We supply servos to makers of model helicopters, who fit them into their own kits. We need a digital high-voltage servo that sets the tail rotor's pitch on a gyro's command.

1. Volume is 5,000 a year. It is a premium product: precision and strength come before cost, but cost still counts.
2. It goes into a 41 x 20.5 mm frame opening, tilted in with its lead attached. It hangs on rubber dampers on a 48 x 10 mm pattern. They need 4.4 mm holes, open to the ends through 3 mm slots, in 2.5 mm lugs.
3. It may reach 31 mm behind the lugs' seating face and 21 mm in front, horn included.
4. It runs from a two-cell lithium pack, 6.0 to 8.4 V, rated at 7.4 V, through a three-pin plug at 2.54 mm pitch. Neutral is 760 µs, repeated at 333 Hz.
5. It must hold 1.27 N m and drive 0.63 N m for seconds, and drive 0.25 N m without a time limit. The pushrod is on the outermost hole, level with the arm's top, and may pull from any side.
6. Unloaded, it turns 60° in 0.06 s or less.
7. Travel is at least 60° each way, with solid end stops.
8. Lost motion at the horn is 0.5° at most.
9. The output is the standard 25-tooth, 5.9 mm spline with an M3 screw. Supply a horn with 1.4 mm linkage holes, the outermost at least 15 mm from the axis. It must go on within 1.5° of any wanted angle, and leave 3 mm between arm and case for link-ball nuts.
10. It is splash-proof to IP44.
11. It weighs 65 g at most with its horn.
12. A model builder must be able to change the gears with hand tools.

# The design

**What the tail asks for**

The hard case is holding 1.27 N m. Speed sets the other limit: 60° in 0.06 s is 167 rpm at the horn. Between them they fix motor and gearing, and the frame opening leaves a body about 20 mm wide to put them in.

I take a coreless motor, 17 mm across and 21 mm long. An iron-cored rotor would add inertia at every reversal, and a brushless motor needs a third half-bridge and its own commutation. This one runs at 21,000 rpm, gives about 3.5 mN m an ampere and bears 1.3 A continuously. I limit it to 3.25 A, which is 11.4 mN m.

With an estimated gear efficiency of 0.7, driving 0.63 N m needs a ratio of at least 0.63 / (0.0114 x 0.7) = 79. Speed, with 2.5% off for drag, allows at most 21,000 x 0.975 / 167 = 123. I settle on 102:1, from 14:50, 14:50, 12:36 and 12:32 teeth. Three stages would need about 4.7 each. In the last one, 12 teeth would drive 56, and at module 0.5 that wheel is 28 mm across.

At 102:1 the motor gives 3.5 x 1.3 x 102 x 0.7 = 0.32 N m continuously and 0.8 N m at the current limit. Holding is easier than driving, because friction helps: 11.4 mN m x 102 is 1.16 N m, and the gears need to hold back only the other 0.11.

**Fitting it into 20 mm**

Lying across the case, a 21 mm motor doesn't fit the opening. Lying lengthwise, it needs a right-angle gear stage. So it stands upright at one end, the feedback potentiometer stands under the output at the other, and the gears lie above both. The three intermediate gears alternate between two lines: first and third gears turn on one fixed 2 mm pin, 11.0 mm from the output, and the second gear turns on another, in line with the motor. The second wheel is hat-shaped and runs over a hood that covers the motor pinion and carries that second pin.

The case is in three parts. The middle one is aluminium 6061-T6, because it surrounds the motor. At 1.3 A the winding makes about 1.9 W, and the wall beside it is only 0.97 mm at the thinnest; plastic would hold the heat in. Seven grooves, 0.4 mm deep, add about a fifth to the side area. The deck that carries the gears is one piece with this case, so both pin seats and the bearing spigot are cut in one holding. A separate deck plate would add its own fit between the motor's bore and the gears. At 5,000 a year I mill the case from a block. A die casting would need the same seats machined anyway.

The upper case and bottom cover are moulded in PA6-GF30. Moulding shrinkage would scatter the two upper pin seats, so these are cored small and milled from the bearing seat to a position of 0.04 mm. Knurled brass bushes line them.

**Teeth and shafts at 1.27 N m**

At the output wheel's 8 mm pitch radius, the holding torque is 159 N. Over 3.35 mm of meshing face at module 0.5, with a form factor of about 3.5, that gives 330 MPa at the roots. I estimate 1,560 MPa on the flanks. Grade 2 titanium would yield and gall, so the output gear, third wheel and third and second pinions are case-hardened 16MnCr5. A harder titanium alloy would be lighter, but I want the hard surface and pay in mass.

The second wheel sees only 21 N and runs on bronze, so it can be grade 2 titanium. The first wheel is hard-anodised 7075 aluminium, which keeps the fast end light. The first pinion is phosphor bronze, since it spins fastest on its pin, and the motor pinion is brass.

Each compound gear is a wheel with a pinion pressed in by a knurled spigot, because a hob can't run out against a wheel. The pinions have positive profile shift against undercut, and their wheels the same amount negative, so the centres stay standard. The centre pin, taken as a beam between deck and bush with point loads, sees about 530 MPa, which hardened steel takes.

The output gear is a metal injection moulding, because spline, stop pin and key pocket come with it. Its teeth are then hobbed, and both bearing seats ground. One bearing, 6 x 10 x 3, sits above the wheel. The other, 5 x 11 x 3, sits inside the wheel and so costs no height. Their centres are 7.55 mm apart.

With the pushrod at 16.7 mm and square to the arm, its force is 1,270 / 16.7 = 76 N, acting 16.45 mm above the lower bearing. In the worst direction the upper bearing takes 166 N from the rod and 41 N from the teeth, 207 N against a static rating of 218. The lower is worst off with the rod pulling the opposite way: it takes 90 and 128, 218 N against 282. An outer hole at the permitted 15 mm would put the upper bearing at about 225 N, so I don't use it.

**Horn, stops and feedback**

The horn has six arms because six and 25 share no factor: between arms and teeth it finds 150 positions, 2.4° apart, so 1.2° at worst. Four arms give 1.8° and fail; five fit the tooth pitch exactly and gain nothing. In PA6-GF30, 76 N on the outer hole bends the arm's root to about 33 MPa, where the moist plastic breaks at about 110.

A pin on the output wheel meets two blocks in the upper case at 90° each way. The potentiometer is driven through a nylon cross-slide key with crush ribs, which takes up misalignment with hardly any side load and no turning play.

**Water, wires and electronics**

A 0.8 mm O-ring cord seals each case joint, running inside the four screws, so these need no seals. Another ring seals the shaft, squeezed by about a fifth. The lead leaves through a grommet that ends 5 mm above the floor. That height matters: tilted just over 7°, grommet and floor pass a 41 mm opening, and the body then measures 40.7 mm across it.

The board lies in the bottom cover, soldered to the motor tabs and pressed up by foam. It carries the bridge, a current shunt and a slow 3 A fuse. The potentiometer wires have a slack bow, so the board can be soldered outside the case.

**Assembly and service**

Motor and potentiometer go in from below and are screwed to the deck; then come grommet and board. Pins, first gear, second gear, output and third gear stack from above. The upper case slides on, the cover closes the bottom, and four 2 x 30 screws clamp everything from below. Label, horn and horn screw come last. Both bearings are pressed in by their outer rings, and their inner rings slide on, so the gearbox opens by hand once horn and screws are off.

**Check against the brief**

- Frame and mount: met. The body is 40.4 x 20 mm, with the damper pattern as given.
- Depth: met, 27.8 mm behind the seating face and 18.3 mm in front, to the horn screw's head.
- Supply and command: to be tested. The current limit, heat cutback and pulse timing depend on a controller program still to be written. The plug is as asked, with three pins at 2.54 mm pitch.
- Holding 1.27 N m: missed over the full travel. With the rod square to the arm, the load path carries it with 5% in hand at the upper bearing. As the arm turns, the same torque takes more force, and past about 20° from square it exceeds that bearing's static rating; at 60° the force doubles to 152 N. A link ball more than 1 mm above the arm, or full torque on an inner hole, exceeds that rating. The motor's share rests on estimated friction and is to be tested. With the rod's share doubled at 60°, the upper bearing takes 373 N and the lower 308 N. A larger lower one doesn't fit inside the output wheel, so the two must sit further apart, with a larger one above; whether the 2.7 mm left in front is enough has to be worked out, and so have new stops, because the stop blocks let no bearing past that is wider than 10.4 mm.
- Driving: 0.8 N m for seconds and 0.32 N m continuous by calculation, both to be tested for heat.
- Speed: to be tested at the rated 7.4 V. At full speed 60° takes 0.05 s, but the motor's run-up from rest adds roughly 0.01 s, which leaves nothing in hand. Missed at 6.0 V, about 0.062 s even without the run-up. The brief rates the servo at 7.4 V, so I ask the buyer whether 0.06 s must hold at 6.0 V too. Either way a ratio between 79 and 102 has to be worked out.
- Travel: met, 90° each way. A full-speed run into the stops is to be tested.
- Lost motion: missed, at an estimated 0.6°. The teeth alone give about 0.27°. The second and third gears add 0.07°, the first gear 0.04°, the pins in their seats 0.12°, the output bearings, picked for 0.005 mm of play once pressed in, 0.04°, and their inner rings, which slide on with 0.01 mm of play below and 0.005 mm above, 0.06°. Tighter bores risk seizing, because pressing closes them slightly. So the second and third gears are lapped to their own pins once pressed, with 0.005 mm of play, and spares come in sets; bores of 2.02 mm would bring the whole to 0.8°. The first gear is gauged, and lapped if tight. The pin seats must be closer too, but even without any play there 0.48° would be left, so the inner rings need closer fits as well. Whether both pins then still enter deck and bushes by hand, and the rings still slide on, has to be worked out.
- Horn: met. The spline has 25 teeth on 5.9 mm and an M3 screw, the linkage holes are 1.4 mm, the outer hole is at 16.7 mm, the setting is within 1.2°, and 3.5 mm stays clear under the arms.
- IP44: to be tested.
- Mass: missed, at an estimated 73 g. Steel instead of titanium in four gear pieces makes about half of the excess. I see no cheap cure, so I ask the buyer: may it stay at about 73 g, or is a dearer magnesium middle case worth working out, which saves only about 6 g and still leaves about 67 g? The larger upper bearing and a longer output shaft will add to both figures.
- Gear change by hand: met. The four gears above the deck come as a paired set with pins and key, the output bearings already pressed into output gear and upper case. The motor pinion is pressed on a motor that is soldered to the board, so I supply motor and pinion as one spare, whose two tabs the model builder solders with an ordinary iron.
- Cost at 5,000 a year: not costed.

**Still open**

The model below has neither the wider-set output bearings, with their new stops, nor the closer pin seats and inner ring fits, nor a lower ratio.
Release waits for them, for the controller program and the tests named above, for a costing, and for the buyer's answers on mass and on speed at 6.0 V.

design.py (build123d, millimetres) builds the pieces and their assembly, and ends with product, the parts list, where each made piece names the folder of its shop programs. Its other words: bodies: what moves as one, the first standing still; joins: how the copies of a body hold; joints: a tree, each at 0 in the pose drawn; stops: copies that meet at the end of a range; couples: gears, screws, belts and cables; cables: drawn only; order: each copy with the way it comes from, and how far; show: about six seconds of the product at work; yearly: how many are made in a year; spec: the ratings, loads, sizes and flows of such a product; drives: what moves each axis; tools: tool points with their payload; tolerances: datums, sizes and fits that matter, by piece. Part 1 of 2:

FILE: design.py
"""Standard-size digital high-voltage tail servo: coreless motor, four spur stages, finned middle case, six-arm horn."""

from functools import cache
from math import acos, atan2, cos, degrees, hypot, pi, radians, sin, sqrt, tan
from typing import NamedTuple

from build123d import *


UP = (Align.CENTER, Align.CENTER, Align.MIN)
DOWN = (Align.CENTER, Align.CENTER, Align.MAX)
DRAFT = 0.6  # degrees, on moulded walls
ROOT_R = 0.4  # in the inside corners of mouldings
LEAD_IN = 0.15  # chamfer on the small seats and spigots


class Teeth(NamedTuple):
    """Involute teeth."""

    module: float
    count: int
    shift: float
    pressure_angle: float = 20
    backlash: float = 0.02

    @property
    def pitch_d(self):
        return self.module * self.count

    @property
    def tip_d(self):
        return self.module * (self.count + 2 + 2 * self.shift)

    @property
    def root_d(self):
        return self.module * (self.count - 2.5 + 2 * self.shift)


# Body
LENGTH, WIDTH, CORNER_R = 40.4, 20, 1.8
COVER_H, MIDDLE_H = 2.8, 22
SEAM = COVER_H + MIDDLE_H  # joint between middle and upper case
SCREW_X, SCREW_Y = 18.1, 7.9  # four case screws from below
SCREW_D, SCREW_L, SCREW_HEAD_D, SCREW_HEAD_H = 2, 30, 3.4, 0.7  # low heads, sunk out of sight in the cover's corners
SCREW_CLEAR_D, SCREW_PILOT_D = 2.2, 1.7
SMALL_SCREW_D, SMALL_PITCH, SMALL_SCREW_L, SMALL_HEAD_D, SMALL_HEAD_H, SMALL_CLEAR_D, SMALL_TAP_D = 1.6, 0.35, 4, 3.2, 1.3, 1.7, 1.25  # for motor and potentiometer
PILOT_PLAY = 0.15  # a side, for the cover's lips that enter the pocket

# Gear train, 102:1
MOTOR_PINION = Teeth(0.3, 14, 0.3, backlash=0.04)
FIRST_WHEEL, FIRST_PINION = Teeth(0.3, 50, -0.3, backlash=0.06), Teeth(0.3, 14, 0.3)
SECOND_WHEEL, SECOND_PINION = Teeth(0.3, 50, -0.3), Teeth(0.4, 12, 0.3, backlash=0.01)
THIRD_WHEEL, THIRD_PINION = Teeth(0.4, 36, -0.3, backlash=0.01), Teeth(0.5, 12, 0.4, backlash=0.01)
OUTPUT_WHEEL = Teeth(0.5, 32, -0.4, backlash=0.01)
OUTPUT_X = -10.4
CENTRE_X = OUTPUT_X + (OUTPUT_WHEEL.pitch_d + THIRD_PINION.pitch_d) / 2
MOTOR_X = CENTRE_X + (FIRST_WHEEL.pitch_d + MOTOR_PINION.pitch_d) / 2
TRAVEL = 90  # degrees to each stop

# Gear stack, heights above the seam
DECK_T = 1.2  # the middle case's closed top, on which the gears stand
END_PLAY, WHEEL_GAP, PIN_END_PLAY, OUTPUT_FLOAT = 0.05, 0.25, 0.2, 0.1
PIN_D, PIN_SEAT_D, CENTRE_PIN_Z, CENTRE_PIN_L, OUTER_PIN_Z, OUTER_PIN_L = 2, 2.005, -0.2, 12, 3.9, 8  # the pins stand still, in push fits
FAST_BORE, SLOW_BORE = 2.03, 2.005  # first gear, second and third gear; the press closes a bore a little, so a tight first gear is lapped afterwards, and the other two always are, to their own pins
BRONZE_PRESS, STEEL_PRESS = 0.04, 0.09  # over the crests of the pinions' knurls; the steel ones scatter more, since they are quenched
BUSH_D, BUSH_L, BUSH_SEAT_D, BUSH_PROUD = 3.6, 1.5, 3.56, 0.15  # the outside is knurled
BUSH_SEAT_POSITION = 0.04  # diameter of the zone in which each seat's axis lies
MOTOR_PINION_Z, MOTOR_PINION_FACE, MOTOR_PINION_BORE = 1, 1.6, 2
FIRST_WHEEL_FACE, FIRST_PINION_FACE, FIRST_SEAT_D, FIRST_SPIGOT_L = 1, 1.85, 3.5, 1.15  # the spigot's end is the thrust face
SECOND_WHEEL_FACE, SECOND_PINION_FACE, SECOND_SEAT_D = 1.45, 2.55, 3.5
HAT_D, HAT_BORE, HAT_H, HAT_CROWN = 10, 8, 4.85, 1.5
THIRD_WHEEL_FACE, THIRD_PINION_FACE, THIRD_SEAT_D = 2, 3.6, 4.5
FIRST_Z = DECK_T + END_PLAY + FIRST_SPIGOT_L - FIRST_WHEEL_FACE
SECOND_Z = OUTPUT_Z = FIRST_Z + FIRST_WHEEL_FACE + WHEEL_GAP
THIRD_Z = FIRST_Z + FIRST_WHEEL_FACE + FIRST_PINION_FACE + END_PLAY
THIRD_SPIGOT_L = THIRD_WHEEL_FACE + WHEEL_GAP
TOP_SEAT_Z = THIRD_Z + THIRD_PINION_FACE + THIRD_SPIGOT_L + END_PLAY  # underside of the upper bearing and bushes

# Output gear, heights above its underside
UPPER_BEARING, LOWER_BEARING = (6, 10, 3), (5, 11, 3)  # bore, outside, width
BEARING_RING = 0.55
UPPER_SEAT_D, LOWER_SEAT_D = UPPER_BEARING[1] - 0.04, LOWER_BEARING[1] - 0.01  # the outer rings are pressed in beforehand, in nylon and in steel
JOURNAL_D, DECK_SPIGOT_D = UPPER_BEARING[0] - 0.005, LOWER_BEARING[0] - 0.01  # both inner rings slide on, so the gearbox opens by hand
OUTPUT_FACE, OUTPUT_HUB_D = 5, 6.7
OUTPUT_SHOULDER = TOP_SEAT_Z - OUTPUT_Z
OUTPUT_H, SPLINE_L, SPLINE_RUN_OUT = 15.35, 2.9, 0.1
SPLINE_TEETH, SPLINE_D, SPLINE_ROOT_D, SPLINE_LAND = 25, 5.9, 5.3, 0.1  # standard 25-tooth servo spline, a straight-flanked serration
OUTPUT_THREAD_D, OUTPUT_THREAD_L, OUTPUT_DRILL_D, OUTPUT_DRILL_L = 3, 6.2, 2.5, 7.8
RELIEF_D, RELIEF_H = 9.8, 0.15  # clears the lower bearing's cage and inner ring
KEY_POCKET_L, KEY_POCKET_W, KEY_POCKET_H, KEY_POCKET_R = 4, 5, 1.4, 1
KEY_H, KEY_SLIDE, KEY_PLAY, KEY_RIB_R, KEY_CRUSH, KEY_RIB_PITCH = 1.3, 0.2, 0.06, 0.3, 0.04, (1.2, 1.9)  # slide, play and crush are a side
KEY_LEAD_IN = 0.3  # on the key, its slot, its pocket and the potentiometer's shaft
GATE_ROOM_R = 0.8  # at both ends of the pocket, for the vestige of the key's gate
KEY_Z = LOWER_BEARING[2] + RELIEF_H
STOP_R, STOP_PIN_D, STOP_PIN_H = 5.6, 2, 2.2  # the stop pin is one piece with the gear

# Seals
CORD, GLAND_X, GLAND_W, GLAND_H, LOOP_R = 0.8, 18.75, 0.96, 0.62, 2  # case loops, squeezed 22%
SHAFT_CORD, SHAFT_GLAND_D, SHAFT_GLAND_H, SHAFT_HOLE_D = 0.8, 7.26, 0.96, 6.3  # squeezed 22%
RING_LEAD_D, RING_LEAD_ANGLE = 5.5, 18  # lead-ins to ISO 3601-2 on spline and journal, which start inside the fitted shaft ring's bore
RING_LEAD_L = (JOURNAL_D - RING_LEAD_D) / 2 / tan(radians(RING_LEAD_ANGLE))
JOURNAL_TOP = OUTPUT_H - SPLINE_L - SPLINE_RUN_OUT - RING_LEAD_L  # above the output gear's underside

# Upper case, heights above the seam
ROOF, ROOF_KNEE_X, ROOF_SLOPE, ROOF_BLEND_R, ROOF_WALL, EDGE_R = 12.3, 2.5, 5, 80, 1.2, 0.4
PLATEAU_TOP, PLATEAU_R, PLATEAU_EDGE_R = 13.1, 9, 0.3
PLATEAU_STEPS = [(-0.8, 6.3), (-0.8, 5.2), (2.8, 5.2), (2.8, 3.2), (8, 3.2)]  # x and half width, from the round end to the pad
BOSS_D, BOSS_TOP, BOSS_RING_D, BOSS_RING_TOP = 12.6, 14.5, 9.6, 14.8
PAD_X, PAD_SHOULDER_X, PAD_NOSE_X, PAD_HALF, PAD_BACK_R, PAD_FRONT_R = 6.4, 17, 18.8, 8.7, 1.3, 2.2
PAD_TOP, PAD_SLOPE, PAD_DRAFT = 14.2, 8, 8
LABEL_X, LABEL_L, LABEL_BOW, LABEL_HALF, LABEL_BACK_R, LABEL_FRONT_R, LABEL_T, LABEL_GAP = 7.6, 8.6, 1.6, 7.2, 0.9, 1.8, 0.2, 0.1
LUG_Z, LUG_T, LUG_HALF, LUG_END_X, LUG_BOW, LUG_CORNER_R, LUG_JAW_R, LUG_EDGE_R = 3, 2.5, 9.3, 27.4, 0.5, 1.7, 0.35, 0.2
MOUNT_PITCH, MOUNT_HOLE_D, MOUNT_SLOT_W = (48, 10), 4.4, 3  # standard servo mount, 48 x 10
RIB_W, RIB_END_X, RIB_ROOT_H, RIB_TIP_H = 1.5, 26.6, 2.5, 0.7
ROOM_X, ROOM_HALF = 19, 8.6  # eight-sided gear room
PAD_CORE_X, PAD_CORE_L, PAD_CORE_HALF, PAD_CORE_TOP = 13.9, 2.6, 6, 11.4
BUSH_BOSS_D, PIN_CLEAR_D = 5.8, 2.2
STOP_BLOCK_L, STOP_BLOCK_Z, STOP_BLOCK_Y = 4, 8, 5.1

# Middle case, heights above its lower end
GROOVES, GROOVE_Z, GROOVE_PITCH, GROOVE_W, GROOVE_DEPTH = 7, 4.1, 2.15, 1.2, 0.4
PANEL_X, PANEL_W, PANEL_DEPTH, PANEL_R = 9.3, 9.8, 0.5, 0.8
PANEL_H = (GROOVES - 1) * GROOVE_PITCH + GROOVE_W
POCKET_X, POCKET_HALF, POCKET_REACH, POCKET_R, MOTOR_WEB = 18.7, 8.5, 8.3, 3.25, 1.3
MOTOR_BORE, MOTOR_LEAD_IN = 17.06, 0.15
POCKET_DEPTH, MOTOR_DEPTH = 20.5, 21  # to the seats of potentiometer and motor
NOTCH_W, NOTCH_H = 6, 2.2  # for the grommet; so low that the servo swings into a frame opening of 41

# Bottom cover
RELIEF_SIZE, RELIEF_DEPTH, RELIEF_R, RELIEF_DRAFT, COVER_EDGE_R = 4.7, 1.5, 2.2, 8, 0.4
COVER_WALL, TRAY_X, TRAY_HALF, TRAY_REACH, TRAY_R = 1, 18.2, 7.7, 7.8, 1
LIP_X, LIP_L, LIP_H = -7, 10, 0.8
LEDGE_L, LEDGE_W = 1.6, 1  # under the free end of the board

# The middle case's deck, heights above the seam
DECK_PLAY, DECK_LEAD_IN = 0.05, 0.2
HOOD_D, HOOD_BORE, HOOD_CEILING, HOOD_TOP, HOOD_BOSS_D = 7.4, 5.6, 3, 4, 4.6
HOOD_BOSS_TOP = SECOND_Z + HAT_H - HAT_CROWN - END_PLAY
WHEEL_ROOM_D = FIRST_WHEEL.tip_d + 0.4
PIN_DRILL_D, PIN_DRILL_PAST, PIN_LEAD_IN = 1.85, 0.5, 0.1  # each pin stands on the step where its reamed seat ends
DECK_SHOULDER_D, DECK_SHAFT_HOLE_D = 6, 3.3
DECK_SPIGOT_TOP = OUTPUT_Z + LOWER_BEARING[2] - 2 * END_PLAY
SPOT_FACE_D, SPOT_FACE_Z = 3.5, 0.8  # under the motor screws' heads
NECK_SEAT_H = 1.1  # centres the potentiometer, and has the hood's bore

# Motor, potentiometer and board
MOTOR_D, MOTOR_L, MOTOR_BOSS_D, MOTOR_BOSS_H, MOTOR_SHAFT_D, MOTOR_KNURL_D = 17, MOTOR_DEPTH, 5.5, 0.8, 2, 2.03
MOTOR_Z = MOTOR_DEPTH - MIDDLE_H  # its front face, above the seam
MOTOR_SHAFT_L = MOTOR_PINION_Z + MOTOR_PINION_FACE - MOTOR_Z
MOTOR_SCREW_Y, MOTOR_THREAD_L = 5.5, 2.8
MOTOR_FOOT_D, MOTOR_FOOT_H, TAB_Y, TAB_W, TAB_T, TAB_L = 6, 0.2, 4.8, 1, 0.3, 1.3
MOTOR_CAP, WINDING_D, WINDING_T, WINDING_L, WINDING_Z, WINDING_DISC, AIR_GAP = 1, 15, 0.6, 16, -18, 1, 0.25
POT_D, POT_H, POT_NECK_D, POT_NECK_H, POT_SHAFT_D, POT_FLATS = 9.5, 5, 5.5, 1, 3, 1.5
POT_EAR_Y, POT_EAR_W, POT_EAR_T = 6.5, 3.6, 1.2
POT_PEG_D, POT_PEG_R, POT_PIN_D, POT_PIN_L, POT_PIN_PITCH, POT_PIN_Y = 1.2, 4, 0.6, 2.5, 2, -3
BOARD_T, BOARD_HALF, BOARD_R = 0.8, 7.5, 0.6
BOARD_EDGE = [(-17.9, 3.2), (-14, 3.2), (-14, 6.4), (-12.9, BOARD_HALF), (13.2, BOARD_HALF)]  # one side
BOARD_Z = COVER_H - MOTOR_FOOT_H - BOARD_T
LEAD_PAD_X, LEAD_PAD_PITCH, LEAD_HOLE_D = -14.9, 1.8, 0.9
POT_PAD_X, POT_PAD_Y, POT_PAD_PITCH, POT_HOLE_D, TAB_HOLE_D = -10.4, -6.2, 1.6, 0.6, 1.4
PAD_FOAM_L, PAD_FOAM_W, PAD_FOAM_T = 6, 14, 1.2  # under the motor, which takes its push

# Lead
CORE_D, POT_WIRE_D, LEAD_Z = 1.2, 0.7, COVER_H + NOTCH_H / 2
POT_WIRE_BOW_Y, POT_WIRE_BEND_R = 3, 2.3  # slack, so that the board can be soldered outside the case
GROMMET_FLANGE_T, GROMMET_RIM, GROMMET_L, GROMMET_SQUEEZE, GROMMET_LIP_T, GROMMET_LIP_H = 0.8, 0.6, 2, 0.3, 1, 1.2
PLUG_L, PLUG_W, PLUG_T, PLUG_PITCH = 14, 7.9, 2.7, 2.54  # three-pin servo plug, 2.54 mm pitch
LEAD_RUN = [(4.8, -90), (4, 0), (20, 36), (22, 0), (6.5, -180), (31, 0), (8, 54)]  # radius and turn, or length and 0

# Horn, heights above the foot of its hub
HORN_ANGLE, ARMS, ARM_T, ARM_TOP, ARM_TIP_AT, ARM_TIP_R, CROTCH_AT, CROTCH_R, ARM_EDGE_R = 26, 6, 2.3, 5.5, 17, 2.8, 7.8, 0.5, 0.25
HORN_HOLES, HORN_HOLE_AT, HORN_HOLE_PITCH, HORN_HOLE_D = 4, 7.7, 3, 1.4
HORN_RING_D, HORN_RING_H, HORN_RECESS_D, HORN_HUB_D = 11, 0.5, 6, 8.8
HORN_FLOOR, HORN_SCREW_HOLE_D, HORN_SCREW_L = 0.9, 3.2, 6
HORN_GRIP = 0.02  # the socket is so much smaller than the spline, so the horn stays on without its screw
HORN_Z = OUTPUT_Z + OUTPUT_H - SPLINE_L

SCREW_PLACES = [(sx * SCREW_X, sy * SCREW_Y) for sx in (-1, 1) for sy in (-1, 1)]
MOTOR_SCREW_PLACES = [(MOTOR_X, k * MOTOR_SCREW_Y) for k in (-1, 1)]
POT_SCREW_PLACES = [(OUTPUT_X, k * POT_EAR_Y) for k in (-1, 1)]
POT_PEG_AT = (OUTPUT_X - POT_PEG_R, 0)
PIN_SEATS = [(CENTRE_X, CENTRE_PIN_Z, DECK_T), (MOTOR_X, OUTER_PIN_Z, HOOD_BOSS_TOP)]  # x, foot and mouth
POT_BACK = MIDDLE_H - POCKET_DEPTH + POT_H  # below the seam
PAD_PLANE = Plane((PAD_X, 0, PAD_TOP), x_dir=(cos(radians(PAD_SLOPE)), 0, -sin(radians(PAD_SLOPE))), z_dir=(sin(radians(PAD_SLOPE)), 0, cos(radians(PAD_SLOPE))))


def polar(radius, angle):
    """The point at a radius and an angle in radians."""
    return radius * cos(angle), radius * sin(angle)


def both_sides(half):
    """An outline that is symmetric about X, from its points on the +Y side in order of rising X."""
    return [(x, -y) for x, y in half] + half[::-1]


def tooth_outline(teeth):
    """A toothed face with one tooth on +X."""
    alpha = radians(teeth.pressure_angle)
    tip, root, base = teeth.tip_d / 2, teeth.root_d / 2, teeth.pitch_d / 2 * cos(alpha)
    thickness = teeth.module * (pi / 2 + 2 * teeth.shift * tan(alpha)) - teeth.backlash

    def half_angle(radius):
        roll = acos(min(base / radius, 1))
        return thickness / teeth.pitch_d + tan(alpha) - alpha - tan(roll) + roll

    foot, pitch = max(root, base), 2 * pi / teeth.count
    flank = (foot, (foot + tip) / 2, tip)
    edges = []
    for k in range(teeth.count):
        middle = k * pitch
        for side in (-1, 1):
            edges.append(Edge.make_three_point_arc(*[polar(r, middle + side * half_angle(r)) for r in flank]))
            if foot > root:
                edges.append(Edge.make_line(*[polar(r, middle + side * half_angle(r)) for r in (root, foot)]))
        edges.append(Edge.make_three_point_arc(*[polar(tip, middle + side * half_angle(tip)) for side in (-1, 0, 1)]))
        edges.append(Edge.make_three_point_arc(*[polar(root, middle + a) for a in (half_angle(root), pitch / 2, pitch - half_angle(root))]))
    face = Face(Wire(edges))
    return face if face.normal_at().Z > 0 else -face


def spline_outline(grip=0):
    """The standard 25-tooth servo spline, with one tooth on +X; grip comes off its diameters."""
    tip, root, pitch = (SPLINE_D - grip) / 2, (SPLINE_ROOT_D - grip) / 2, 2 * pi / SPLINE_TEETH
    crest, foot = SPLINE_LAND / SPLINE_D, pitch / 2 - SPLINE_LAND / SPLINE_ROOT_D
    tooth = ((root, -foot), (tip, -crest), (tip, crest), (root, foot))
    with BuildSketch(mode=Mode.PRIVATE) as outline:
        Polygon(*[polar(radius, k * pitch + angle) for k in range(SPLINE_TEETH) for radius, angle in tooth], align=None)
    return outline.sketch


def octagon(end_x, half, reach, radius):
    """The case's inner outline: its corners pass inside the screws, at reach from the output axis."""
    diagonal = reach * sqrt(2) - OUTPUT_X
    side = [(-end_x, diagonal - end_x), (half - diagonal, half), (diagonal - half, half), (end_x, diagonal - end_x)]
    with BuildSketch(mode=Mode.PRIVATE) as outline:
        Polygon(*both_sides(side), align=None)
        fillet(outline.vertices(), radius)
    return outline.sketch


def room_outline():
    """The outline of the gear room."""
    return octagon(ROOM_X, ROOM_HALF, ROOM_HALF, LOOP_R)


def gland_outline(grow=0):
    """The inner edge of both sealing glands. It is also the deck's edge, which locates the upper case by its sides and corners."""
    half = ROOM_HALF - DECK_PLAY + grow
    return octagon(GLAND_X + grow, half, half, LOOP_R + grow)


def shield(back, shoulder, nose, half, back_r, front_r):
    """The outline of label and label pad: square behind, bowed in front."""
    with BuildSketch(mode=Mode.PRIVATE) as outline:
        with BuildLine():
            Polyline((shoulder, half), (back, half), (back, -half), (shoulder, -half))
            ThreePointArc((shoulder, -half), (nose, 0), (shoulder, half))
        make_face()
        fillet(outline.vertices().group_by(Axis.X)[-1], front_r)
        fillet(outline.vertices().group_by(Axis.X)[0], back_r)
    return outline.sketch


def label_outline(grow=0):
    """The label, on the pad's plane."""
    back = LABEL_X - PAD_X
    return shield(back - grow, back + LABEL_L - LABEL_BOW + grow, back + LABEL_L + grow, LABEL_HALF + grow, LABEL_BACK_R + grow, LABEL_FRONT_R + grow)


def above_roof(drop=0):
    """All that lies above the roof line, which is level over the output and falls toward the label end."""
    level, far = ROOF - drop, LENGTH
    with BuildPart(mode=Mode.PRIVATE) as sky:
        with BuildSketch(Plane.XZ) as side:
            Polygon((-far, level), (ROOF_KNEE_X, level), (far, level - (far - ROOF_KNEE_X) * tan(radians(ROOF_SLOPE))), (far, far), (-far, far), align=None)
            fillet(side.vertices().sort_by_distance((ROOF_KNEE_X, level, 0))[0], ROOF_BLEND_R)
        extrude(amount=WIDTH, both=True)
    return sky.part


@cache
def upper_skin():
    """The upper case's outside, as one solid."""
    # Teardrop plateau round the output, stepping in toward the label
    x, y = PLATEAU_STEPS[0]
    tangent = atan2(y, x - OUTPUT_X) + acos(PLATEAU_R / hypot(x - OUTPUT_X, y))
    touch_x, touch_y = OUTPUT_X + PLATEAU_R * cos(tangent), PLATEAU_R * sin(tangent)
    with BuildPart() as plateau:
        with BuildSketch(Plane.XY.offset(PLATEAU_TOP)) as plan:
            with BuildLine():
                Polyline(*both_sides([(touch_x, touch_y), *PLATEAU_STEPS]))
                ThreePointArc((touch_x, touch_y), (OUTPUT_X - PLATEAU_R, 0), (touch_x, -touch_y))
            make_face()
            fillet(plan.vertices().filter_by(lambda v: v.X > touch_x + 1), PLATEAU_EDGE_R + 0.1)
        extrude(amount=-2 * ROOF_WALL)
        fillet(plateau.edges().group_by(Axis.Z)[-1], PLATEAU_EDGE_R)
    # Sloping label pad
    with BuildPart() as pad:
        with BuildSketch(Plane.XY.offset(ROOF - 2)):
            add(shield(PAD_X, PAD_SHOULDER_X, PAD_NOSE_X, PAD_HALF, PAD_BACK_R, PAD_FRONT_R))
        extrude(amount=PAD_TOP - ROOF + 3, taper=PAD_DRAFT)
        split(bisect_by=PAD_PLANE, keep=Keep.BOTTOM)
        fillet(pad.faces().sort_by(Axis.Z)[-1].edges(), EDGE_R)
    # Mounting lugs with keyhole slots
    with BuildPart() as lugs:
        with BuildSketch(Plane.XY.offset(LUG_Z)) as plan:
            with BuildLine():
                for way in (-1, 1):
                    corner = way * (LUG_END_X - LUG_BOW)
                    ThreePointArc((corner, -LUG_HALF), (way * LUG_END_X, 0), (corner, LUG_HALF))
                    Line((corner, way * LUG_HALF), (-corner, way * LUG_HALF))
            make_face()
            fillet(plan.vertices(), LUG_CORNER_R)
            with GridLocations(*MOUNT_PITCH, 2, 2):
                Circle(MOUNT_HOLE_D / 2, mode=Mode.SUBTRACT)
            with GridLocations(MOUNT_PITCH[0] + MOUNT_HOLE_D, MOUNT_PITCH[1], 2, 2):
                Rectangle(MOUNT_HOLE_D, MOUNT_SLOT_W, mode=Mode.SUBTRACT)
            fillet(plan.vertices().filter_by(lambda v: abs(abs(abs(v.Y) - MOUNT_PITCH[1] / 2) - MOUNT_SLOT_W / 2) < 0.01), LUG_JAW_R)
        extrude(amount=LUG_T)
        fillet(lugs.edges().group_by(Axis.Z)[-1], LUG_EDGE_R)
    # Stepped output boss
    with BuildPart() as boss:
        with Locations((OUTPUT_X, 0, ROOF)):
            Cylinder(BOSS_D / 2, BOSS_TOP - ROOF, align=UP)
            fillet(boss.edges().group_by(Axis.Z)[-1], EDGE_R)
            Cylinder(BOSS_RING_D / 2, BOSS_RING_TOP - ROOF, align=UP)
    with BuildPart() as skin:
        # Walls, drafted both ways from the underside of the lugs
        with BuildSketch(Plane.XY.offset(LUG_Z), mode=Mode.PRIVATE) as plan:
            RectangleRounded(LENGTH, WIDTH, CORNER_R)
        extrude(plan.sketch, amount=ROOF, taper=DRAFT)
        add(above_roof(), mode=Mode.SUBTRACT)
        fillet([e for e in skin.edges() if e.bounding_box().min.Z > LUG_Z + 1], EDGE_R)
        extrude(plan.sketch, amount=-LUG_Z, taper=DRAFT)
        add([plateau.part, pad.part, lugs.part, boss.part])
        with BuildSketch(PAD_PLANE.offset(-LABEL_T)):
            add(label_outline(LABEL_GAP))
        extrude(amount=1, dir=(0, 0, 1), mode=Mode.SUBTRACT)
        # Rib on each lug
        foot, wall = LUG_Z + LUG_T, LENGTH / 2 - EDGE_R
        with BuildSketch(Plane.XZ):
            Polygon((wall, foot), (RIB_END_X, foot), (RIB_END_X, foot + RIB_TIP_H), (wall, foot + RIB_ROOT_H), align=None)
            mirror(about=Plane.YZ)
        extrude(amount=RIB_W / 2, both=True)
    return skin.part


def make_upper_case():
    # The gear room, less the seats and stop blocks that hang into it
    with BuildPart() as room:
        extrude(room_outline(), amount=ROOF, taper=DRAFT)
        # Pilot holes for the case screws, which core the corners up to the roof
        with Locations(*SCREW_PLACES):
            Cone(SCREW_PILOT_D / 2, SCREW_PILOT_D / 2 - ROOF * tan(radians(DRAFT)), ROOF, align=UP)
        add(above_roof(ROOF_WALL), mode=Mode.SUBTRACT)
        fillet([e for e in room.edges() if e.bounding_box().min.Z > LUG_Z], ROOT_R)
        with Locations((PAD_CORE_X + PAD_CORE_L / 2, 0, LUG_Z)):
            Box(PAD_CORE_L, 2 * PAD_CORE_HALF, PAD_CORE_TOP - LUG_Z, align=UP)
        # Relief in the sloping roof, so that the second pinion runs against its bush alone
        with Locations((MOTOR_X, 0, 0)):
            Cylinder(SECOND_PINION.tip_d / 2 + WHEEL_GAP, TOP_SEAT_Z + BUSH_PROUD, align=UP)
        with Locations((OUTPUT_X, 0, TOP_SEAT_Z)):
            Cylinder(BOSS_D / 2, ROOF, align=UP, mode=Mode.SUBTRACT)
        with Locations(*[(x, 0, TOP_SEAT_Z + BUSH_PROUD) for x in (CENTRE_X, MOTOR_X)]):
            Cylinder(BUSH_BOSS_D / 2, ROOF, align=UP, mode=Mode.SUBTRACT)
        with BuildSketch(Plane.XY.offset(STOP_BLOCK_Z)):
            with Locations((OUTPUT_X + STOP_PIN_D / 2, STOP_BLOCK_Y)):
                Rectangle(STOP_BLOCK_L, WIDTH / 2 - STOP_BLOCK_Y, align=Align.MIN)
            mirror(about=Plane.XZ)
        extrude(amount=ROOF - STOP_BLOCK_Z, mode=Mode.SUBTRACT)
    with BuildPart() as case:
        add(upper_skin())
        add(room.part, mode=Mode.SUBTRACT)
        extrude(gland_outline(GLAND_W), amount=GLAND_H, mode=Mode.SUBTRACT)
        # Bearing seat, shaft ring's gland and shaft hole
        seat_r, seat_top = UPPER_SEAT_D / 2, TOP_SEAT_Z + UPPER_BEARING[2]
        with BuildSketch(Plane.XZ.shift_origin((OUTPUT_X, 0, 0))):
            Polygon((0, TOP_SEAT_Z), (seat_r + 0.2, TOP_SEAT_Z), (seat_r, TOP_SEAT_Z + 0.3), (seat_r, seat_top), (SHAFT_GLAND_D / 2, seat_top),
                    (SHAFT_GLAND_D / 2, seat_top + SHAFT_GLAND_H), (SHAFT_HOLE_D / 2, seat_top + SHAFT_GLAND_H), (SHAFT_HOLE_D / 2, BOSS_RING_TOP), (0, BOSS_RING_TOP), align=None)
        revolve(axis=Axis((OUTPUT_X, 0, 0), (0, 0, 1)), mode=Mode.SUBTRACT)
        # Bush seats, with room for the pins' ends
        for x, pin_top in ((CENTRE_X, CENTRE_PIN_Z + CENTRE_PIN_L), (MOTOR_X, OUTER_PIN_Z + OUTER_PIN_L)):
            with Locations((x, 0, TOP_SEAT_Z)):
                Cylinder(BUSH_SEAT_D / 2, BUSH_L, align=UP, mode=Mode.SUBTRACT)
                Cylinder(PIN_CLEAR_D / 2, pin_top + PIN_END_PLAY - TOP_SEAT_Z, align=UP, mode=Mode.SUBTRACT)
    return case.part


def pocket_outline():
    """The pocket for potentiometer and board, which ends at the web round the motor."""
    with BuildSketch(mode=Mode.PRIVATE) as pocket:
        add(octagon(POCKET_X, POCKET_HALF, POCKET_REACH, POCKET_R))
        with Locations((MOTOR_X, 0)):
            Circle(MOTOR_D / 2 + MOTOR_WEB, mode=Mode.SUBTRACT)
            Rectangle(LENGTH, WIDTH, align=(Align.MIN, Align.CENTER), mode=Mode.SUBTRACT)
        fillet(pocket.vertices().group_by(Axis.X)[-1], POCKET_R)
    return pocket.sketch


def gear_deck():
    """What stands on the middle case's top, with z = 0 at the seam."""
    with BuildPart(mode=Mode.PRIVATE) as deck:
        extrude(gland_outline(), amount=DECK_T)
        chamfer(deck.edges().group_by(Axis.Z)[-1], DECK_LEAD_IN)
        # Spigot for the lower bearing
        with Locations((OUTPUT_X, 0, 0)):
            Cylinder(DECK_SHOULDER_D / 2, OUTPUT_Z - OUTPUT_FLOAT, align=UP)
            Cylinder(DECK_SPIGOT_D / 2, DECK_SPIGOT_TOP, align=UP)
        chamfer(deck.edges().group_by(Axis.Z)[-1], DECK_LEAD_IN)
        # Hood over the motor pinion; it carries the outer pin, and the first wheel's room opens its side
        with Locations((MOTOR_X, 0, 0)):
            Cylinder(HOOD_D / 2, HOOD_TOP, align=UP)
            Cylinder(HOOD_BOSS_D / 2, HOOD_BOSS_TOP, align=UP)
        with Locations((CENTRE_X, 0, DECK_T)):
            Cylinder(WHEEL_ROOM_D / 2, HOOD_BOSS_TOP, align=UP, mode=Mode.SUBTRACT)
    return deck.part


def make_middle_case():
    with BuildPart() as case:
        with BuildSketch():
            RectangleRounded(LENGTH, WIDTH, CORNER_R)
        extrude(amount=MIDDLE_H)
        with Locations((0, 0, MIDDLE_H)):
            add(gear_deck())
        # The motor's bore ends in a shoulder, against which two screws draw and clock it
        with Locations((MOTOR_X, 0, 0)):
            Cylinder(MOTOR_BORE / 2, MOTOR_DEPTH, align=UP, mode=Mode.SUBTRACT)
            Cone(MOTOR_BORE / 2 + MOTOR_LEAD_IN, MOTOR_BORE / 2, MOTOR_LEAD_IN, align=UP, mode=Mode.SUBTRACT)
            Cylinder(HOOD_BORE / 2, MIDDLE_H + HOOD_CEILING, align=UP, mode=Mode.SUBTRACT)
        with Locations(*[(x, y, MIDDLE_H + SPOT_FACE_Z) for x, y in MOTOR_SCREW_PLACES]):
            Cylinder(SPOT_FACE_D / 2, DECK_T, align=UP, mode=Mode.SUBTRACT)
            Cylinder(SMALL_CLEAR_D / 2, SMALL_SCREW_L, align=DOWN, mode=Mode.SUBTRACT)
        # The potentiometer's seat: a pilot for its neck, and holes for its shaft, peg and screws
        extrude(pocket_outline(), amount=POCKET_DEPTH, mode=Mode.SUBTRACT)
        with Locations((OUTPUT_X, 0, 0)):
            Cylinder(HOOD_BORE / 2, POCKET_DEPTH + NECK_SEAT_H, align=UP, mode=Mode.SUBTRACT)
            Cylinder(DECK_SHAFT_HOLE_D / 2, MIDDLE_H + DECK_SPIGOT_TOP, align=UP, mode=Mode.SUBTRACT)
        with Locations(POT_PEG_AT):
            Cylinder(SMALL_TAP_D / 2, MIDDLE_H + DECK_T, align=UP, mode=Mode.SUBTRACT)
        with Locations(*POT_SCREW_PLACES):
            Cylinder(SMALL_SCREW_D / 2, MIDDLE_H + DECK_T, align=UP, mode=Mode.SUBTRACT)
        # Seats of the gear pins
        for x, foot, top in PIN_SEATS:
            with Locations((x, 0, MIDDLE_H + top)):
                Cylinder(PIN_SEAT_D / 2, top - foot, align=DOWN, mode=Mode.SUBTRACT)
                Cylinder(PIN_DRILL_D / 2, top - foot + PIN_DRILL_PAST, align=DOWN, mode=Mode.SUBTRACT)
                Cone(PIN_SEAT_D / 2, PIN_SEAT_D / 2 + PIN_LEAD_IN, PIN_LEAD_IN, align=DOWN, mode=Mode.SUBTRACT)
        # Cooling grooves all round
        with BuildSketch(*[Plane.XY.offset(GROOVE_Z + k * GROOVE_PITCH) for k in range(GROOVES)]):
            Rectangle(LENGTH + 2, WIDTH + 2)
            RectangleRounded(LENGTH - 2 * GROOVE_DEPTH, WIDTH - 2 * GROOVE_DEPTH, CORNER_R - GROOVE_DEPTH, mode=Mode.SUBTRACT)
        extrude(amount=GROOVE_W, mode=Mode.SUBTRACT)
        # Plain panel over the motor
        for way in (-1, 1):
            with BuildSketch(Plane.XZ.offset(way * WIDTH / 2)):
                with Locations((PANEL_X, GROOVE_Z + PANEL_H / 2)):
                    RectangleRounded(PANEL_W, PANEL_H, PANEL_R)
            extrude(amount=-way * PANEL_DEPTH, mode=Mode.SUBTRACT)
        with Locations(*SCREW_PLACES):
            Cylinder(SCREW_CLEAR_D / 2, MIDDLE_H, align=UP, mode=Mode.SUBTRACT)
        with Locations((-LENGTH / 2, 0, 0)):
            Box(LENGTH - 2 * POCKET_X + 1, NOTCH_W, NOTCH_H, align=UP, mode=Mode.SUBTRACT)
    return case.part


def corner_squares(size, radius):
    """A square of that size in each corner of the footprint, rounded toward the middle."""
    with BuildSketch(mode=Mode.PRIVATE) as squares:
        with GridLocations(LENGTH, WIDTH, 2, 2):
            RectangleRounded(2 * size, 2 * size, radius)
    return squares.sketch


@cache
def cover_skin():
    """The bottom cover's outside: a shallow block with its corners relieved for the screw heads."""
    with BuildPart() as skin:
        with BuildSketch(Plane.XY.offset(COVER_H)):
            RectangleRounded(LENGTH, WIDTH, CORNER_R)
        extrude(amount=-COVER_H, taper=2 * DRAFT)
        fillet(skin.edges().group_by(Axis.Z)[0], COVER_EDGE_R)
        with BuildSketch(Plane.XY.offset(RELIEF_DEPTH)):
            add(corner_squares(RELIEF_SIZE, RELIEF_R))
        extrude(amount=-RELIEF_DEPTH, taper=-RELIEF_DRAFT, mode=Mode.SUBTRACT)
    return skin.part


def make_bottom_cover():
    with BuildPart() as cover:
        add(cover_skin())
        # Tray for the board, with a ledge under its free end
        with BuildSketch(Plane.XY.offset(COVER_WALL)):
            add(octagon(TRAY_X, TRAY_HALF, TRAY_REACH, TRAY_R))
            add(corner_squares(RELIEF_SIZE + COVER_WALL, RELIEF_R + COVER_WALL), mode=Mode.SUBTRACT)
        extrude(amount=COVER_H, mode=Mode.SUBTRACT)
        fillet(cover.edges().filter_by_position(Axis.Z, COVER_WALL - 0.01, COVER_WALL + 0.01).filter_by(Plane.XY), ROOT_R)
        with Locations((-TRAY_X, 0, COVER_WALL)):
            Box(LEDGE_L, LEDGE_W, BOARD_Z - COVER_WALL, align=(Align.MIN, Align.CENTER, Align.MIN))
        # Groove for the sealing loop
        with BuildSketch(Plane.XY.offset(COVER_H)):
            add(gland_outline(GLAND_W))
            add(gland_outline(), mode=Mode.SUBTRACT)
        extrude(amount=-GLAND_H, mode=Mode.SUBTRACT)
        # Lips that pilot it in the middle case
        with BuildSketch(Plane.XY.offset(COVER_H)):
            with Locations((LIP_X, TRAY_HALF)):
                Rectangle(LIP_L, POCKET_HALF - PILOT_PLAY - TRAY_HALF, align=(Align.CENTER, Align.MIN))
            mirror(about=Plane.XZ)
        extrude(amount=LIP_H, dir=(0, 0, 1))
        with Locations(*SCREW_PLACES):
            Cylinder(SCREW_CLEAR_D / 2, COVER_H, align=UP, mode=Mode.SUBTRACT)
    return cover.part


@cache
def horn_arms():
    """The six-armed plate with its ring and linkage holes."""
    crotch = polar(CROTCH_AT, pi / ARMS)
    tangent = atan2(crotch[1], crotch[0] - ARM_TIP_AT) - acos(ARM_TIP_R / hypot(crotch[0] - ARM_TIP_AT, crotch[1]))
    touch = (ARM_TIP_AT + ARM_TIP_R * cos(tangent), ARM_TIP_R * sin(tangent))
    with BuildSketch() as arm:
        with BuildLine():
            Polyline(touch, crotch, (0, 0), (crotch[0], -crotch[1]), (touch[0], -touch[1]))
            ThreePointArc((touch[0], -touch[1]), (ARM_TIP_AT + ARM_TIP_R, 0), touch)
        make_face()
    with BuildPart() as plate:
        with BuildSketch(Plane.XY.offset(ARM_TOP - ARM_T)) as star:
            with PolarLocations(0, ARMS):
                add(arm.sketch)
            fillet(star.vertices().filter_by(lambda v: hypot(v.X, v.Y) < CROTCH_AT + 1), CROTCH_R)
        extrude(amount=ARM_T, taper=2 * DRAFT)
        fillet(plate.edges().group_by(Axis.Z)[-1], ARM_EDGE_R)
        with Locations((0, 0, ARM_TOP)):
            Cylinder(HORN_RING_D / 2, HORN_RING_H, align=UP)
        fillet(plate.edges().group_by(Axis.Z)[-1], ARM_EDGE_R)
        for k in range(HORN_HOLES):
            with PolarLocations(HORN_HOLE_AT + k * HORN_HOLE_PITCH, ARMS):
                Cylinder(HORN_HOLE_D / 2, ARM_TOP, align=UP, mode=Mode.SUBTRACT)
    return plate.part


def make_horn():
    with BuildPart() as horn:
        add(horn_arms())
        hub_h = ARM_TOP - ARM_T
        Cone(HORN_HUB_D / 2 - hub_h * tan(radians(2 * DRAFT)), HORN_HUB_D / 2, hub_h, align=UP)
        fillet(horn.edges().filter_by(GeomType.CIRCLE).filter_by(lambda e: abs(e.radius - HORN_HUB_D / 2) < 0.01), ROOT_R)
        # Socket for the standard 25-tooth spline, with a lead-in
        with BuildSketch():
            add(spline_outline(HORN_GRIP), rotation=-HORN_ANGLE)
        extrude(amount=SPLINE_L, mode=Mode.SUBTRACT)
        Cone(SPLINE_D / 2 + 0.1, SPLINE_ROOT_D / 2 - 0.1, 0.4, align=UP, mode=Mode.SUBTRACT)
        Cylinder(HORN_SCREW_HOLE_D / 2, ARM_TOP, align=UP, mode=Mode.SUBTRACT)
        with Locations((0, 0, SPLINE_L + HORN_FLOOR)):
            Cylinder(HORN_RECESS_D / 2, ARM_TOP, align=UP, mode=Mode.SUBTRACT)
    return horn.part


def make_label():
    with BuildPart() as label:
        extrude(label_outline(), amount=LABEL_T)
    return label.part


def lead_in(bore, z=0, way=1):
    """The chamfer at the mouth of a bore that opens at z and runs that way along Z."""
    return Solid.make_cone(bore / 2 + LEAD_IN, bore / 2, LEAD_IN, Plane((0, 0, z), x_dir=(1, 0, 0), z_dir=(0, 0, way)))


def funnel(length, width, radius, z=0):
    """The lead-in of a rounded rectangular hole that opens downward at z."""
    with BuildPart(mode=Mode.PRIVATE) as mouth:
        with BuildSketch(Plane.XY.offset(z)):
            RectangleRounded(length + 2 * KEY_LEAD_IN, width + 2 * KEY_LEAD_IN, radius + KEY_LEAD_IN)
        with BuildSketch(Plane.XY.offset(z + KEY_LEAD_IN)):
            RectangleRounded(length, width, radius)
        loft()
    return mouth.part


def output_spline():
    """The output shaft's splined end. Its tip leads in the shaft ring and the horn, and its teeth run out into the journal's lead-in."""
    tip_r, clear_r = RING_LEAD_D / 2, JOURNAL_D / 2
    with BuildPart(mode=Mode.PRIVATE) as end:
        with BuildSketch(Plane.XY.offset(OUTPUT_H)):
            add(spline_outline())
        extrude(amount=JOURNAL_TOP - OUTPUT_H)
        with BuildSketch(Plane.XZ):
            Polygon((tip_r, OUTPUT_H), (clear_r, OUTPUT_H - RING_LEAD_L), (clear_r, OUTPUT_H), align=None)
        revolve(axis=Axis.Z, mode=Mode.SUBTRACT)
    return end.part


def make_output_gear():
    with BuildPart() as gear:
        extrude(tooth_outline(OUTPUT_WHEEL), amount=OUTPUT_FACE)
        with Locations((-STOP_R, 0, OUTPUT_FACE)):
            Cylinder(STOP_PIN_D / 2, STOP_PIN_H, align=UP)
        Cylinder(OUTPUT_HUB_D / 2, OUTPUT_SHOULDER, align=UP)
        fillet(gear.faces().filter_by(Plane.XY).sort_by(Axis.Z)[1].inner_wires().edges(), WHEEL_GAP)
        # Journal, with the cone that opens the greased shaft ring; tumbling rounds its edges
        Cylinder(JOURNAL_D / 2, JOURNAL_TOP, align=UP)
        with Locations((0, 0, JOURNAL_TOP)):
            Cone(JOURNAL_D / 2, RING_LEAD_D / 2, RING_LEAD_L, align=UP)
        add(output_spline())
        # Tapped hole for the horn screw
        with Locations((0, 0, OUTPUT_H)):
            Cylinder(OUTPUT_THREAD_D / 2, OUTPUT_THREAD_L, align=DOWN, mode=Mode.SUBTRACT)
            Cylinder(OUTPUT_DRILL_D / 2, OUTPUT_DRILL_L, align=DOWN, mode=Mode.SUBTRACT)
        # Seat of the lower bearing, and the drive key's pocket above it
        Cylinder(LOWER_SEAT_D / 2, LOWER_BEARING[2], align=UP, mode=Mode.SUBTRACT)
        Cylinder(RELIEF_D / 2, KEY_Z, align=UP, mode=Mode.SUBTRACT)
        with BuildSketch():
            RectangleRounded(KEY_POCKET_L, KEY_POCKET_W, KEY_POCKET_R)
            # Room for the key's gate, whichever way round the key goes in
            SlotCenterToCenter(KEY_POCKET_L - 2 * KEY_SLIDE, 2 * GATE_ROOM_R)
        extrude(amount=KEY_Z + KEY_POCKET_H, mode=Mode.SUBTRACT)
        add([lead_in(LOWER_SEAT_D), funnel(KEY_POCKET_L, KEY_POCKET_W, KEY_POCKET_R, KEY_Z)], mode=Mode.SUBTRACT)
    return gear.part


def flat_wheel(teeth, face, seat_d):
    """A plain wheel, bored for its pinion's spigot."""
    with BuildPart() as wheel:
        extrude(tooth_outline(teeth), amount=face)
        Cylinder(seat_d / 2, face, align=UP, mode=Mode.SUBTRACT)
        add(lead_in(seat_d, face, -1), mode=Mode.SUBTRACT)
    return wheel.part


def spigot_pinion(teeth, face, spigot_d, spigot_l, bore):
    """A pinion that stands on z = 0, with a straight-knurled spigot below it that is pressed into its wheel."""
    with BuildPart() as pinion:
        extrude(tooth_outline(teeth), amount=face)
        Cylinder(spigot_d / 2, spigot_l, align=DOWN)
        chamfer(pinion.edges().group_by(Axis.Z)[0], LEAD_IN)
        Cylinder(bore / 2, 2 * (face + spigot_l), mode=Mode.SUBTRACT)
    return pinion.part


def make_first_wheel():
    return flat_wheel(FIRST_WHEEL, FIRST_WHEEL_FACE, FIRST_SEAT_D)


def make_first_pinion():
    return spigot_pinion(FIRST_PINION, FIRST_PINION_FACE, FIRST_SEAT_D + BRONZE_PRESS, FIRST_SPIGOT_L, FAST_BORE)


def make_second_wheel():
    with BuildPart() as wheel:
        extrude(tooth_outline(SECOND_WHEEL), amount=SECOND_WHEEL_FACE)
        Cylinder(HAT_D / 2, HAT_H, align=UP)
        Cylinder(HAT_BORE / 2, HAT_H - HAT_CROWN, align=UP, mode=Mode.SUBTRACT)
        Cylinder(SECOND_SEAT_D / 2, HAT_H, align=UP, mode=Mode.SUBTRACT)
        add([lead_in(HAT_BORE), lead_in(SECOND_SEAT_D, HAT_H, -1)], mode=Mode.SUBTRACT)
    return wheel.part


def make_second_pinion():
    return spigot_pinion(SECOND_PINION, SECOND_PINION_FACE, SECOND_SEAT_D + STEEL_PRESS, HAT_CROWN, SLOW_BORE)


def make_third_wheel():
    return flat_wheel(THIRD_WHEEL, THIRD_WHEEL_FACE, THIRD_SEAT_D)


def make_third_pinion():
    return spigot_pinion(THIRD_PINION, THIRD_PINION_FACE, THIRD_SEAT_D + STEEL_PRESS, THIRD_SPIGOT_L, SLOW_BORE)


def make_motor_pinion():
    return flat_wheel(MOTOR_PINION, MOTOR_PINION_FACE, MOTOR_PINION_BORE)


def make_pin_bush():
    with BuildPart() as bush:
        Cylinder(BUSH_D / 2, BUSH_L, align=UP)
        chamfer(bush.edges().group_by(Axis.Z)[0], LEAD_IN)
        Cylinder(PIN_SEAT_D / 2, BUSH_L, align=UP, mode=Mode.SUBTRACT)
        add(lead_in(PIN_SEAT_D, BUSH_L, -1), mode=Mode.SUBTRACT)
    return bush.part


def flats_outline():
    """The potentiometer shaft's end, with its two flats."""
    with BuildSketch(mode=Mode.PRIVATE) as outline:
        Circle(POT_SHAFT_D / 2)
        Rectangle(POT_FLATS, POT_SHAFT_D, mode=Mode.INTERSECT)
    return outline.sketch


def key_slot():
    """The drive key's slot, with four ribs that crush on the shaft's flats, and a funnel that turns the shaft into line."""
    length = POT_SHAFT_D + 2 * KEY_SLIDE
    with BuildPart(mode=Mode.PRIVATE) as slot:
        with BuildSketch():
            RectangleRounded(POT_FLATS + 2 * KEY_PLAY, length, ROOT_R)
            with GridLocations(POT_FLATS + 2 * (KEY_RIB_R - KEY_CRUSH), KEY_RIB_PITCH[1], 2, 2):
                Circle(KEY_RIB_R, mode=Mode.SUBTRACT)
        extrude(amount=KEY_H)
        add(funnel(POT_FLATS - 2 * KEY_PLAY, length - 2 * KEY_PLAY, ROOT_R))
    return slot.part


def make_drive_key():
    """A cross slide: it shifts along X in the gear and along Y on the shaft, and its crush ribs leave it no play in turning."""
    with BuildPart() as key:
        with BuildSketch():
            RectangleRounded(KEY_POCKET_L - 2 * KEY_SLIDE, KEY_POCKET_W - 2 * KEY_PLAY, KEY_POCKET_R)
        extrude(amount=KEY_H)
        chamfer(key.edges().group_by(Axis.Z)[-1], LEAD_IN)
        # Ribs with tapered tips
        with GridLocations(KEY_RIB_PITCH[0], KEY_POCKET_W - 2 * (KEY_RIB_R - KEY_CRUSH), 2, 2):
            Cylinder(KEY_RIB_R, KEY_H - 2 * KEY_LEAD_IN, align=UP)
            with Locations((0, 0, KEY_H - 2 * KEY_LEAD_IN)):
                Cone(KEY_RIB_R, KEY_RIB_R / 2, KEY_LEAD_IN, align=UP)
        add(key_slot(), mode=Mode.SUBTRACT)
    return key.part


LEAD_PADS = [(LEAD_PAD_X, k * LEAD_PAD_PITCH) for k in (-1, 0, 1)]
POT_PADS = [(POT_PAD_X + k * POT_PAD_PITCH, POT_PAD_Y) for k in (-1, 0, 1)]
TAB_PADS = [(MOTOR_X, k * TAB_Y) for k in (-1, 1)]


def board_outline():
    with BuildSketch(mode=Mode.PRIVATE) as outline:
        Polygon(*both_sides(BOARD_EDGE), align=None)
        fillet(outline.vertices(), BOARD_R)
    return outline.sketch


def make_board():
    with BuildPart() as board:
        extrude(board_outline(), amount=BOARD_T)
        for pads, d in ((LEAD_PADS, LEAD_HOLE_D), (POT_PADS, POT_HOLE_D), (TAB_PADS, TAB_HOLE_D)):
            with Locations(*pads):
                Cylinder(d / 2, BOARD_T, align=UP, mode=Mode.SUBTRACT)
    return board.part

def make_insulating_pad():
    """Drawn at its free thickness: the cover squeezes it by a third, and it presses the board against the motor."""
    with BuildPart() as pad:
        with BuildSketch():
            RectangleRounded(PAD_FOAM_L, PAD_FOAM_W, TRAY_R)
        extrude(amount=PAD_FOAM_T)
    return pad.part


# Bought parts


def winding(gap=0):
    """The coreless motor's cup-shaped winding on its commutator disc, which turns between magnet and shell."""
    outer, inner, foot = WINDING_D / 2 + gap, WINDING_D / 2 - WINDING_T - gap, WINDING_Z - gap
    top, disc = WINDING_Z + WINDING_L + gap, WINDING_Z + WINDING_DISC + gap
    with BuildPart(mode=Mode.PRIVATE) as cup:
        with BuildSketch(Plane.XZ):
            Polygon((0, foot), (outer, foot), (outer, top), (inner, top), (inner, disc), (0, disc), align=None)
        revolve(axis=Axis.Z)
    return cup.part


def make_motor_can():
    with BuildPart() as can:
        Cylinder(MOTOR_D / 2, MOTOR_L, align=DOWN)
        chamfer(can.edges().filter_by(GeomType.CIRCLE), 0.3)
        Cylinder(MOTOR_BOSS_D / 2, MOTOR_BOSS_H, align=UP)
        with Locations((0, 0, -MOTOR_L)):
            Cylinder(MOTOR_FOOT_D / 2, MOTOR_FOOT_H, align=DOWN)
            with GridLocations(0, 2 * TAB_Y, 1, 2):
                Box(TAB_W, TAB_T, TAB_L, align=DOWN)
        with Locations((0, 0, MOTOR_BOSS_H)):
            Cylinder(MOTOR_SHAFT_D / 2 + 0.02, MOTOR_BOSS_H + MOTOR_L - MOTOR_CAP, align=DOWN, mode=Mode.SUBTRACT)
        add(winding(AIR_GAP), mode=Mode.SUBTRACT)
        with GridLocations(0, 2 * MOTOR_SCREW_Y, 1, 2):
            Cylinder(SMALL_SCREW_D / 2, MOTOR_THREAD_L, align=DOWN, mode=Mode.SUBTRACT)
    return can.part


def make_motor_rotor():
    with BuildPart() as rotor:
        with Locations((0, 0, MOTOR_SHAFT_L)):
            Cylinder(MOTOR_SHAFT_D / 2, MOTOR_SHAFT_L + MOTOR_L - MOTOR_CAP, align=DOWN)
            # Knurled end for the pinion
            Cylinder(MOTOR_KNURL_D / 2, MOTOR_PINION_FACE, align=DOWN)
        chamfer(rotor.edges().group_by(Axis.Z)[-1], LEAD_IN)
        add(winding())
    return rotor.part


def make_potentiometer():
    with BuildPart() as pot:
        Cylinder(POT_D / 2, POT_H, align=UP)
        with BuildSketch(Plane.XY.offset(POT_H)):
            SlotCenterToCenter(2 * POT_EAR_Y, POT_EAR_W, rotation=90)
            with GridLocations(0, 2 * POT_EAR_Y, 1, 2):
                Circle(SMALL_CLEAR_D / 2, mode=Mode.SUBTRACT)
        extrude(amount=-POT_EAR_T)
        with Locations((0, 0, POT_H)):
            Cylinder(POT_NECK_D / 2, POT_NECK_H, align=UP)
        with Locations((-POT_PEG_R, 0, POT_H)):
            Cylinder(POT_PEG_D / 2, POT_NECK_H, align=UP)
        chamfer(pot.edges().group_by(Axis.Z)[-1], KEY_LEAD_IN)
        with Locations(*[(k * POT_PIN_PITCH, POT_PIN_Y) for k in (-1, 0, 1)]):
            Cylinder(POT_PIN_D / 2, POT_PIN_L, align=DOWN)
        with Locations((0, 0, 1)):
            Cylinder(POT_SHAFT_D / 2 + 0.02, POT_BACK, align=UP, mode=Mode.SUBTRACT)
    return pot.part


def make_pot_shaft():
    flats_z = POT_BACK + OUTPUT_Z + KEY_Z
    with BuildPart() as shaft:
        with Locations((0, 0, 1)):
            Cylinder(POT_SHAFT_D / 2, flats_z - 1 - OUTPUT_FLOAT, align=UP)
        extrude(flats_outline(), amount=flats_z + KEY_H - END_PLAY)
        chamfer(shaft.edges().group_by(Axis.Z)[-1], KEY_LEAD_IN)
        Cylinder(POT_SHAFT_D, 1, align=UP, mode=Mode.SUBTRACT)
    return shaft.part


def ring(bore, outside, width):
    with BuildPart() as part:
        Cylinder(outside / 2, width, align=UP)
        Cylinder(bore / 2, width, align=UP, mode=Mode.SUBTRACT)
    return part.part


def make_inner_ring(bearing):
    bore, _, width = bearing
    with BuildPart() as part:
        add(ring(bore, bore + 2 * BEARING_RING - 0.04, width))
        add([lead_in(bore), lead_in(bore, width, -1)], mode=Mode.SUBTRACT)
    return part.part


def make_outer_ring(bearing):
    """With the balls and their cage."""
    bore, outside, width = bearing
    with BuildPart() as part:
        add(ring(bore + 2 * BEARING_RING, outside, width))
        chamfer(part.edges().filter_by(GeomType.CIRCLE).group_by(SortBy.RADIUS)[-1], LEAD_IN)
        with Locations((0, 0, 0), (0, 0, width)):
            Cylinder(outside / 2 - BEARING_RING, 0.3, mode=Mode.SUBTRACT)
    return part.part


def make_dowel(length):
    with BuildPart() as pin:
        Cylinder(PIN_D / 2, length, align=UP)
        chamfer(pin.edges().filter_by(GeomType.CIRCLE), 0.2)
    return pin.part


def make_pan_screw(d, length, head_d, head_h, point):
    """A pan head screw with a cross recess."""
    rim = 0.45 * head_h
    with BuildPart() as screw:
        with BuildSketch(Plane.XZ):
            with BuildLine():
                Polyline((0, head_h), (0, -length), (d / 2 - point[0], -length), (d / 2, point[1] - length), (d / 2, 0), (head_d / 2, 0), (head_d / 2, rim))
                TangentArc((0.15 * head_d, head_h), (head_d / 2, rim), tangent=(1, -0.1))
                Line((0, head_h), (0.15 * head_d, head_h))
            make_face()
        revolve(axis=Axis.Z)
        for plane in (Plane.XZ, Plane.YZ):
            with BuildSketch(plane):
                Polygon((-0.08 * head_d, 0.3 * head_h), (0.08 * head_d, 0.3 * head_h), (0.28 * head_d, head_h), (-0.28 * head_d, head_h), align=None)
            extrude(amount=0.06 * head_d, both=True, mode=Mode.SUBTRACT)
    return screw.part


def make_case_loop():
    path = gland_outline(CORD / 2).wire()
    with BuildPart() as loop:
        with BuildSketch(Plane(path @ 0, z_dir=path % 0)):
            Circle(CORD / 2)
        sweep(path=path)
    return loop.part


def make_shaft_ring():
    with BuildPart() as seal:
        Torus((JOURNAL_D + SHAFT_CORD) / 2, SHAFT_CORD / 2)
    return seal.part


def make_grommet():
    """Drawn at its free size, which the notch and the cover squeeze by 12%. Its origin is at the foot of the notch, on the case's outer face."""
    wall, lead, inward = LENGTH / 2 - POCKET_X, LEAD_Z - COVER_H, (Align.MIN, Align.CENTER, Align.MIN)
    with BuildPart() as grommet:
        Box(wall, NOTCH_W + GROMMET_SQUEEZE, NOTCH_H + GROMMET_SQUEEZE, align=inward)
        # The inner lip takes a pull on the lead, and overhangs the board's free end
        with Locations((wall, 0, 0)):
            Box(GROMMET_LIP_T, NOTCH_W, NOTCH_H + GROMMET_LIP_H, align=inward)
        Box(GROMMET_FLANGE_T, NOTCH_W + 2 * GROMMET_RIM, NOTCH_H, align=(Align.MAX, Align.CENTER, Align.MIN))
        with BuildSketch(Plane.YZ.shift_origin((0, 0, lead))):
            SlotOverall(NOTCH_W, NOTCH_H - GROMMET_SQUEEZE / 2)
        extrude(amount=-GROMMET_L, taper=3)
        with BuildSketch(Plane.YZ.shift_origin((0, 0, lead))):
            with GridLocations(CORE_D, 0, 3, 1):
                Circle(CORE_D / 2 + 0.01)
        extrude(amount=2 * GROMMET_L, both=True, mode=Mode.SUBTRACT)
    return grommet.part


def make_plug():
    with BuildPart() as plug:
        Box(PLUG_L, PLUG_W, PLUG_T, align=(Align.MIN, Align.CENTER, Align.MIN))
        chamfer(plug.edges().filter_by(Axis.X).group_by(Axis.Z)[-1], 0.6)
        with Locations(*[(PLUG_L, k * PLUG_PITCH, PLUG_T / 2) for k in (-1, 0, 1)]):
            Box(PLUG_L / 2, 0.9, 0.9, align=(Align.MAX, Align.CENTER, Align.CENTER), mode=Mode.SUBTRACT)
        with Locations(*[(0.55 * PLUG_L, k * PLUG_PITCH, PLUG_T) for k in (-1, 0, 1)]):
            Box(PLUG_L / 4, 1.4, 0.4, align=DOWN, mode=Mode.SUBTRACT)
    return plug.part


def lead_way():
    """Stations (x, y, z, heading in degrees) of the lead, from the grommet down to the floor and round behind the case."""
    x, y, heading = -LENGTH / 2 - GROMMET_L, 0, 180
    heights = [LEAD_Z, LEAD_Z - 0.5, LEAD_Z / 2]
    stations = [(x, y, LEAD_Z, heading)]
    for k, (size, turn) in enumerate(LEAD_RUN):
        steps = 1 + int(abs(turn) // 60)
        for _ in range(steps):
            chord = 2 * size * sin(radians(abs(turn) / steps / 2)) if turn else size
            dx, dy = polar(chord, radians(heading + turn / steps / 2))
            x, y, heading = x + dx, y + dy, heading + turn / steps
            stations.append((x, y, heights[k] if k < len(heights) else CORE_D / 2, heading))
    return stations


def lead_core(k):
    """One core of the lead, from its pad on the board to its contact in the plug; k is -1, 0 or 1."""
    points = [["case", [*LEAD_PADS[k + 1], BOARD_Z + BOARD_T], [-1, 0, 1]], ["case", [-POCKET_X + GROMMET_FLANGE_T, k * CORE_D, LEAD_Z], [-1, 0, 0]]]
    for x, y, z, heading in lead_way():
        dx, dy = polar(1, radians(heading))
        points.append(["case", [x + k * CORE_D * dy, y - k * CORE_D * dx, z], [dx, dy, 0]])
    return points + [["case", [PLUG_AT[0], PLUG_AT[1] - k * PLUG_PITCH, PLUG_T / 2], [1, 0, 0]]]
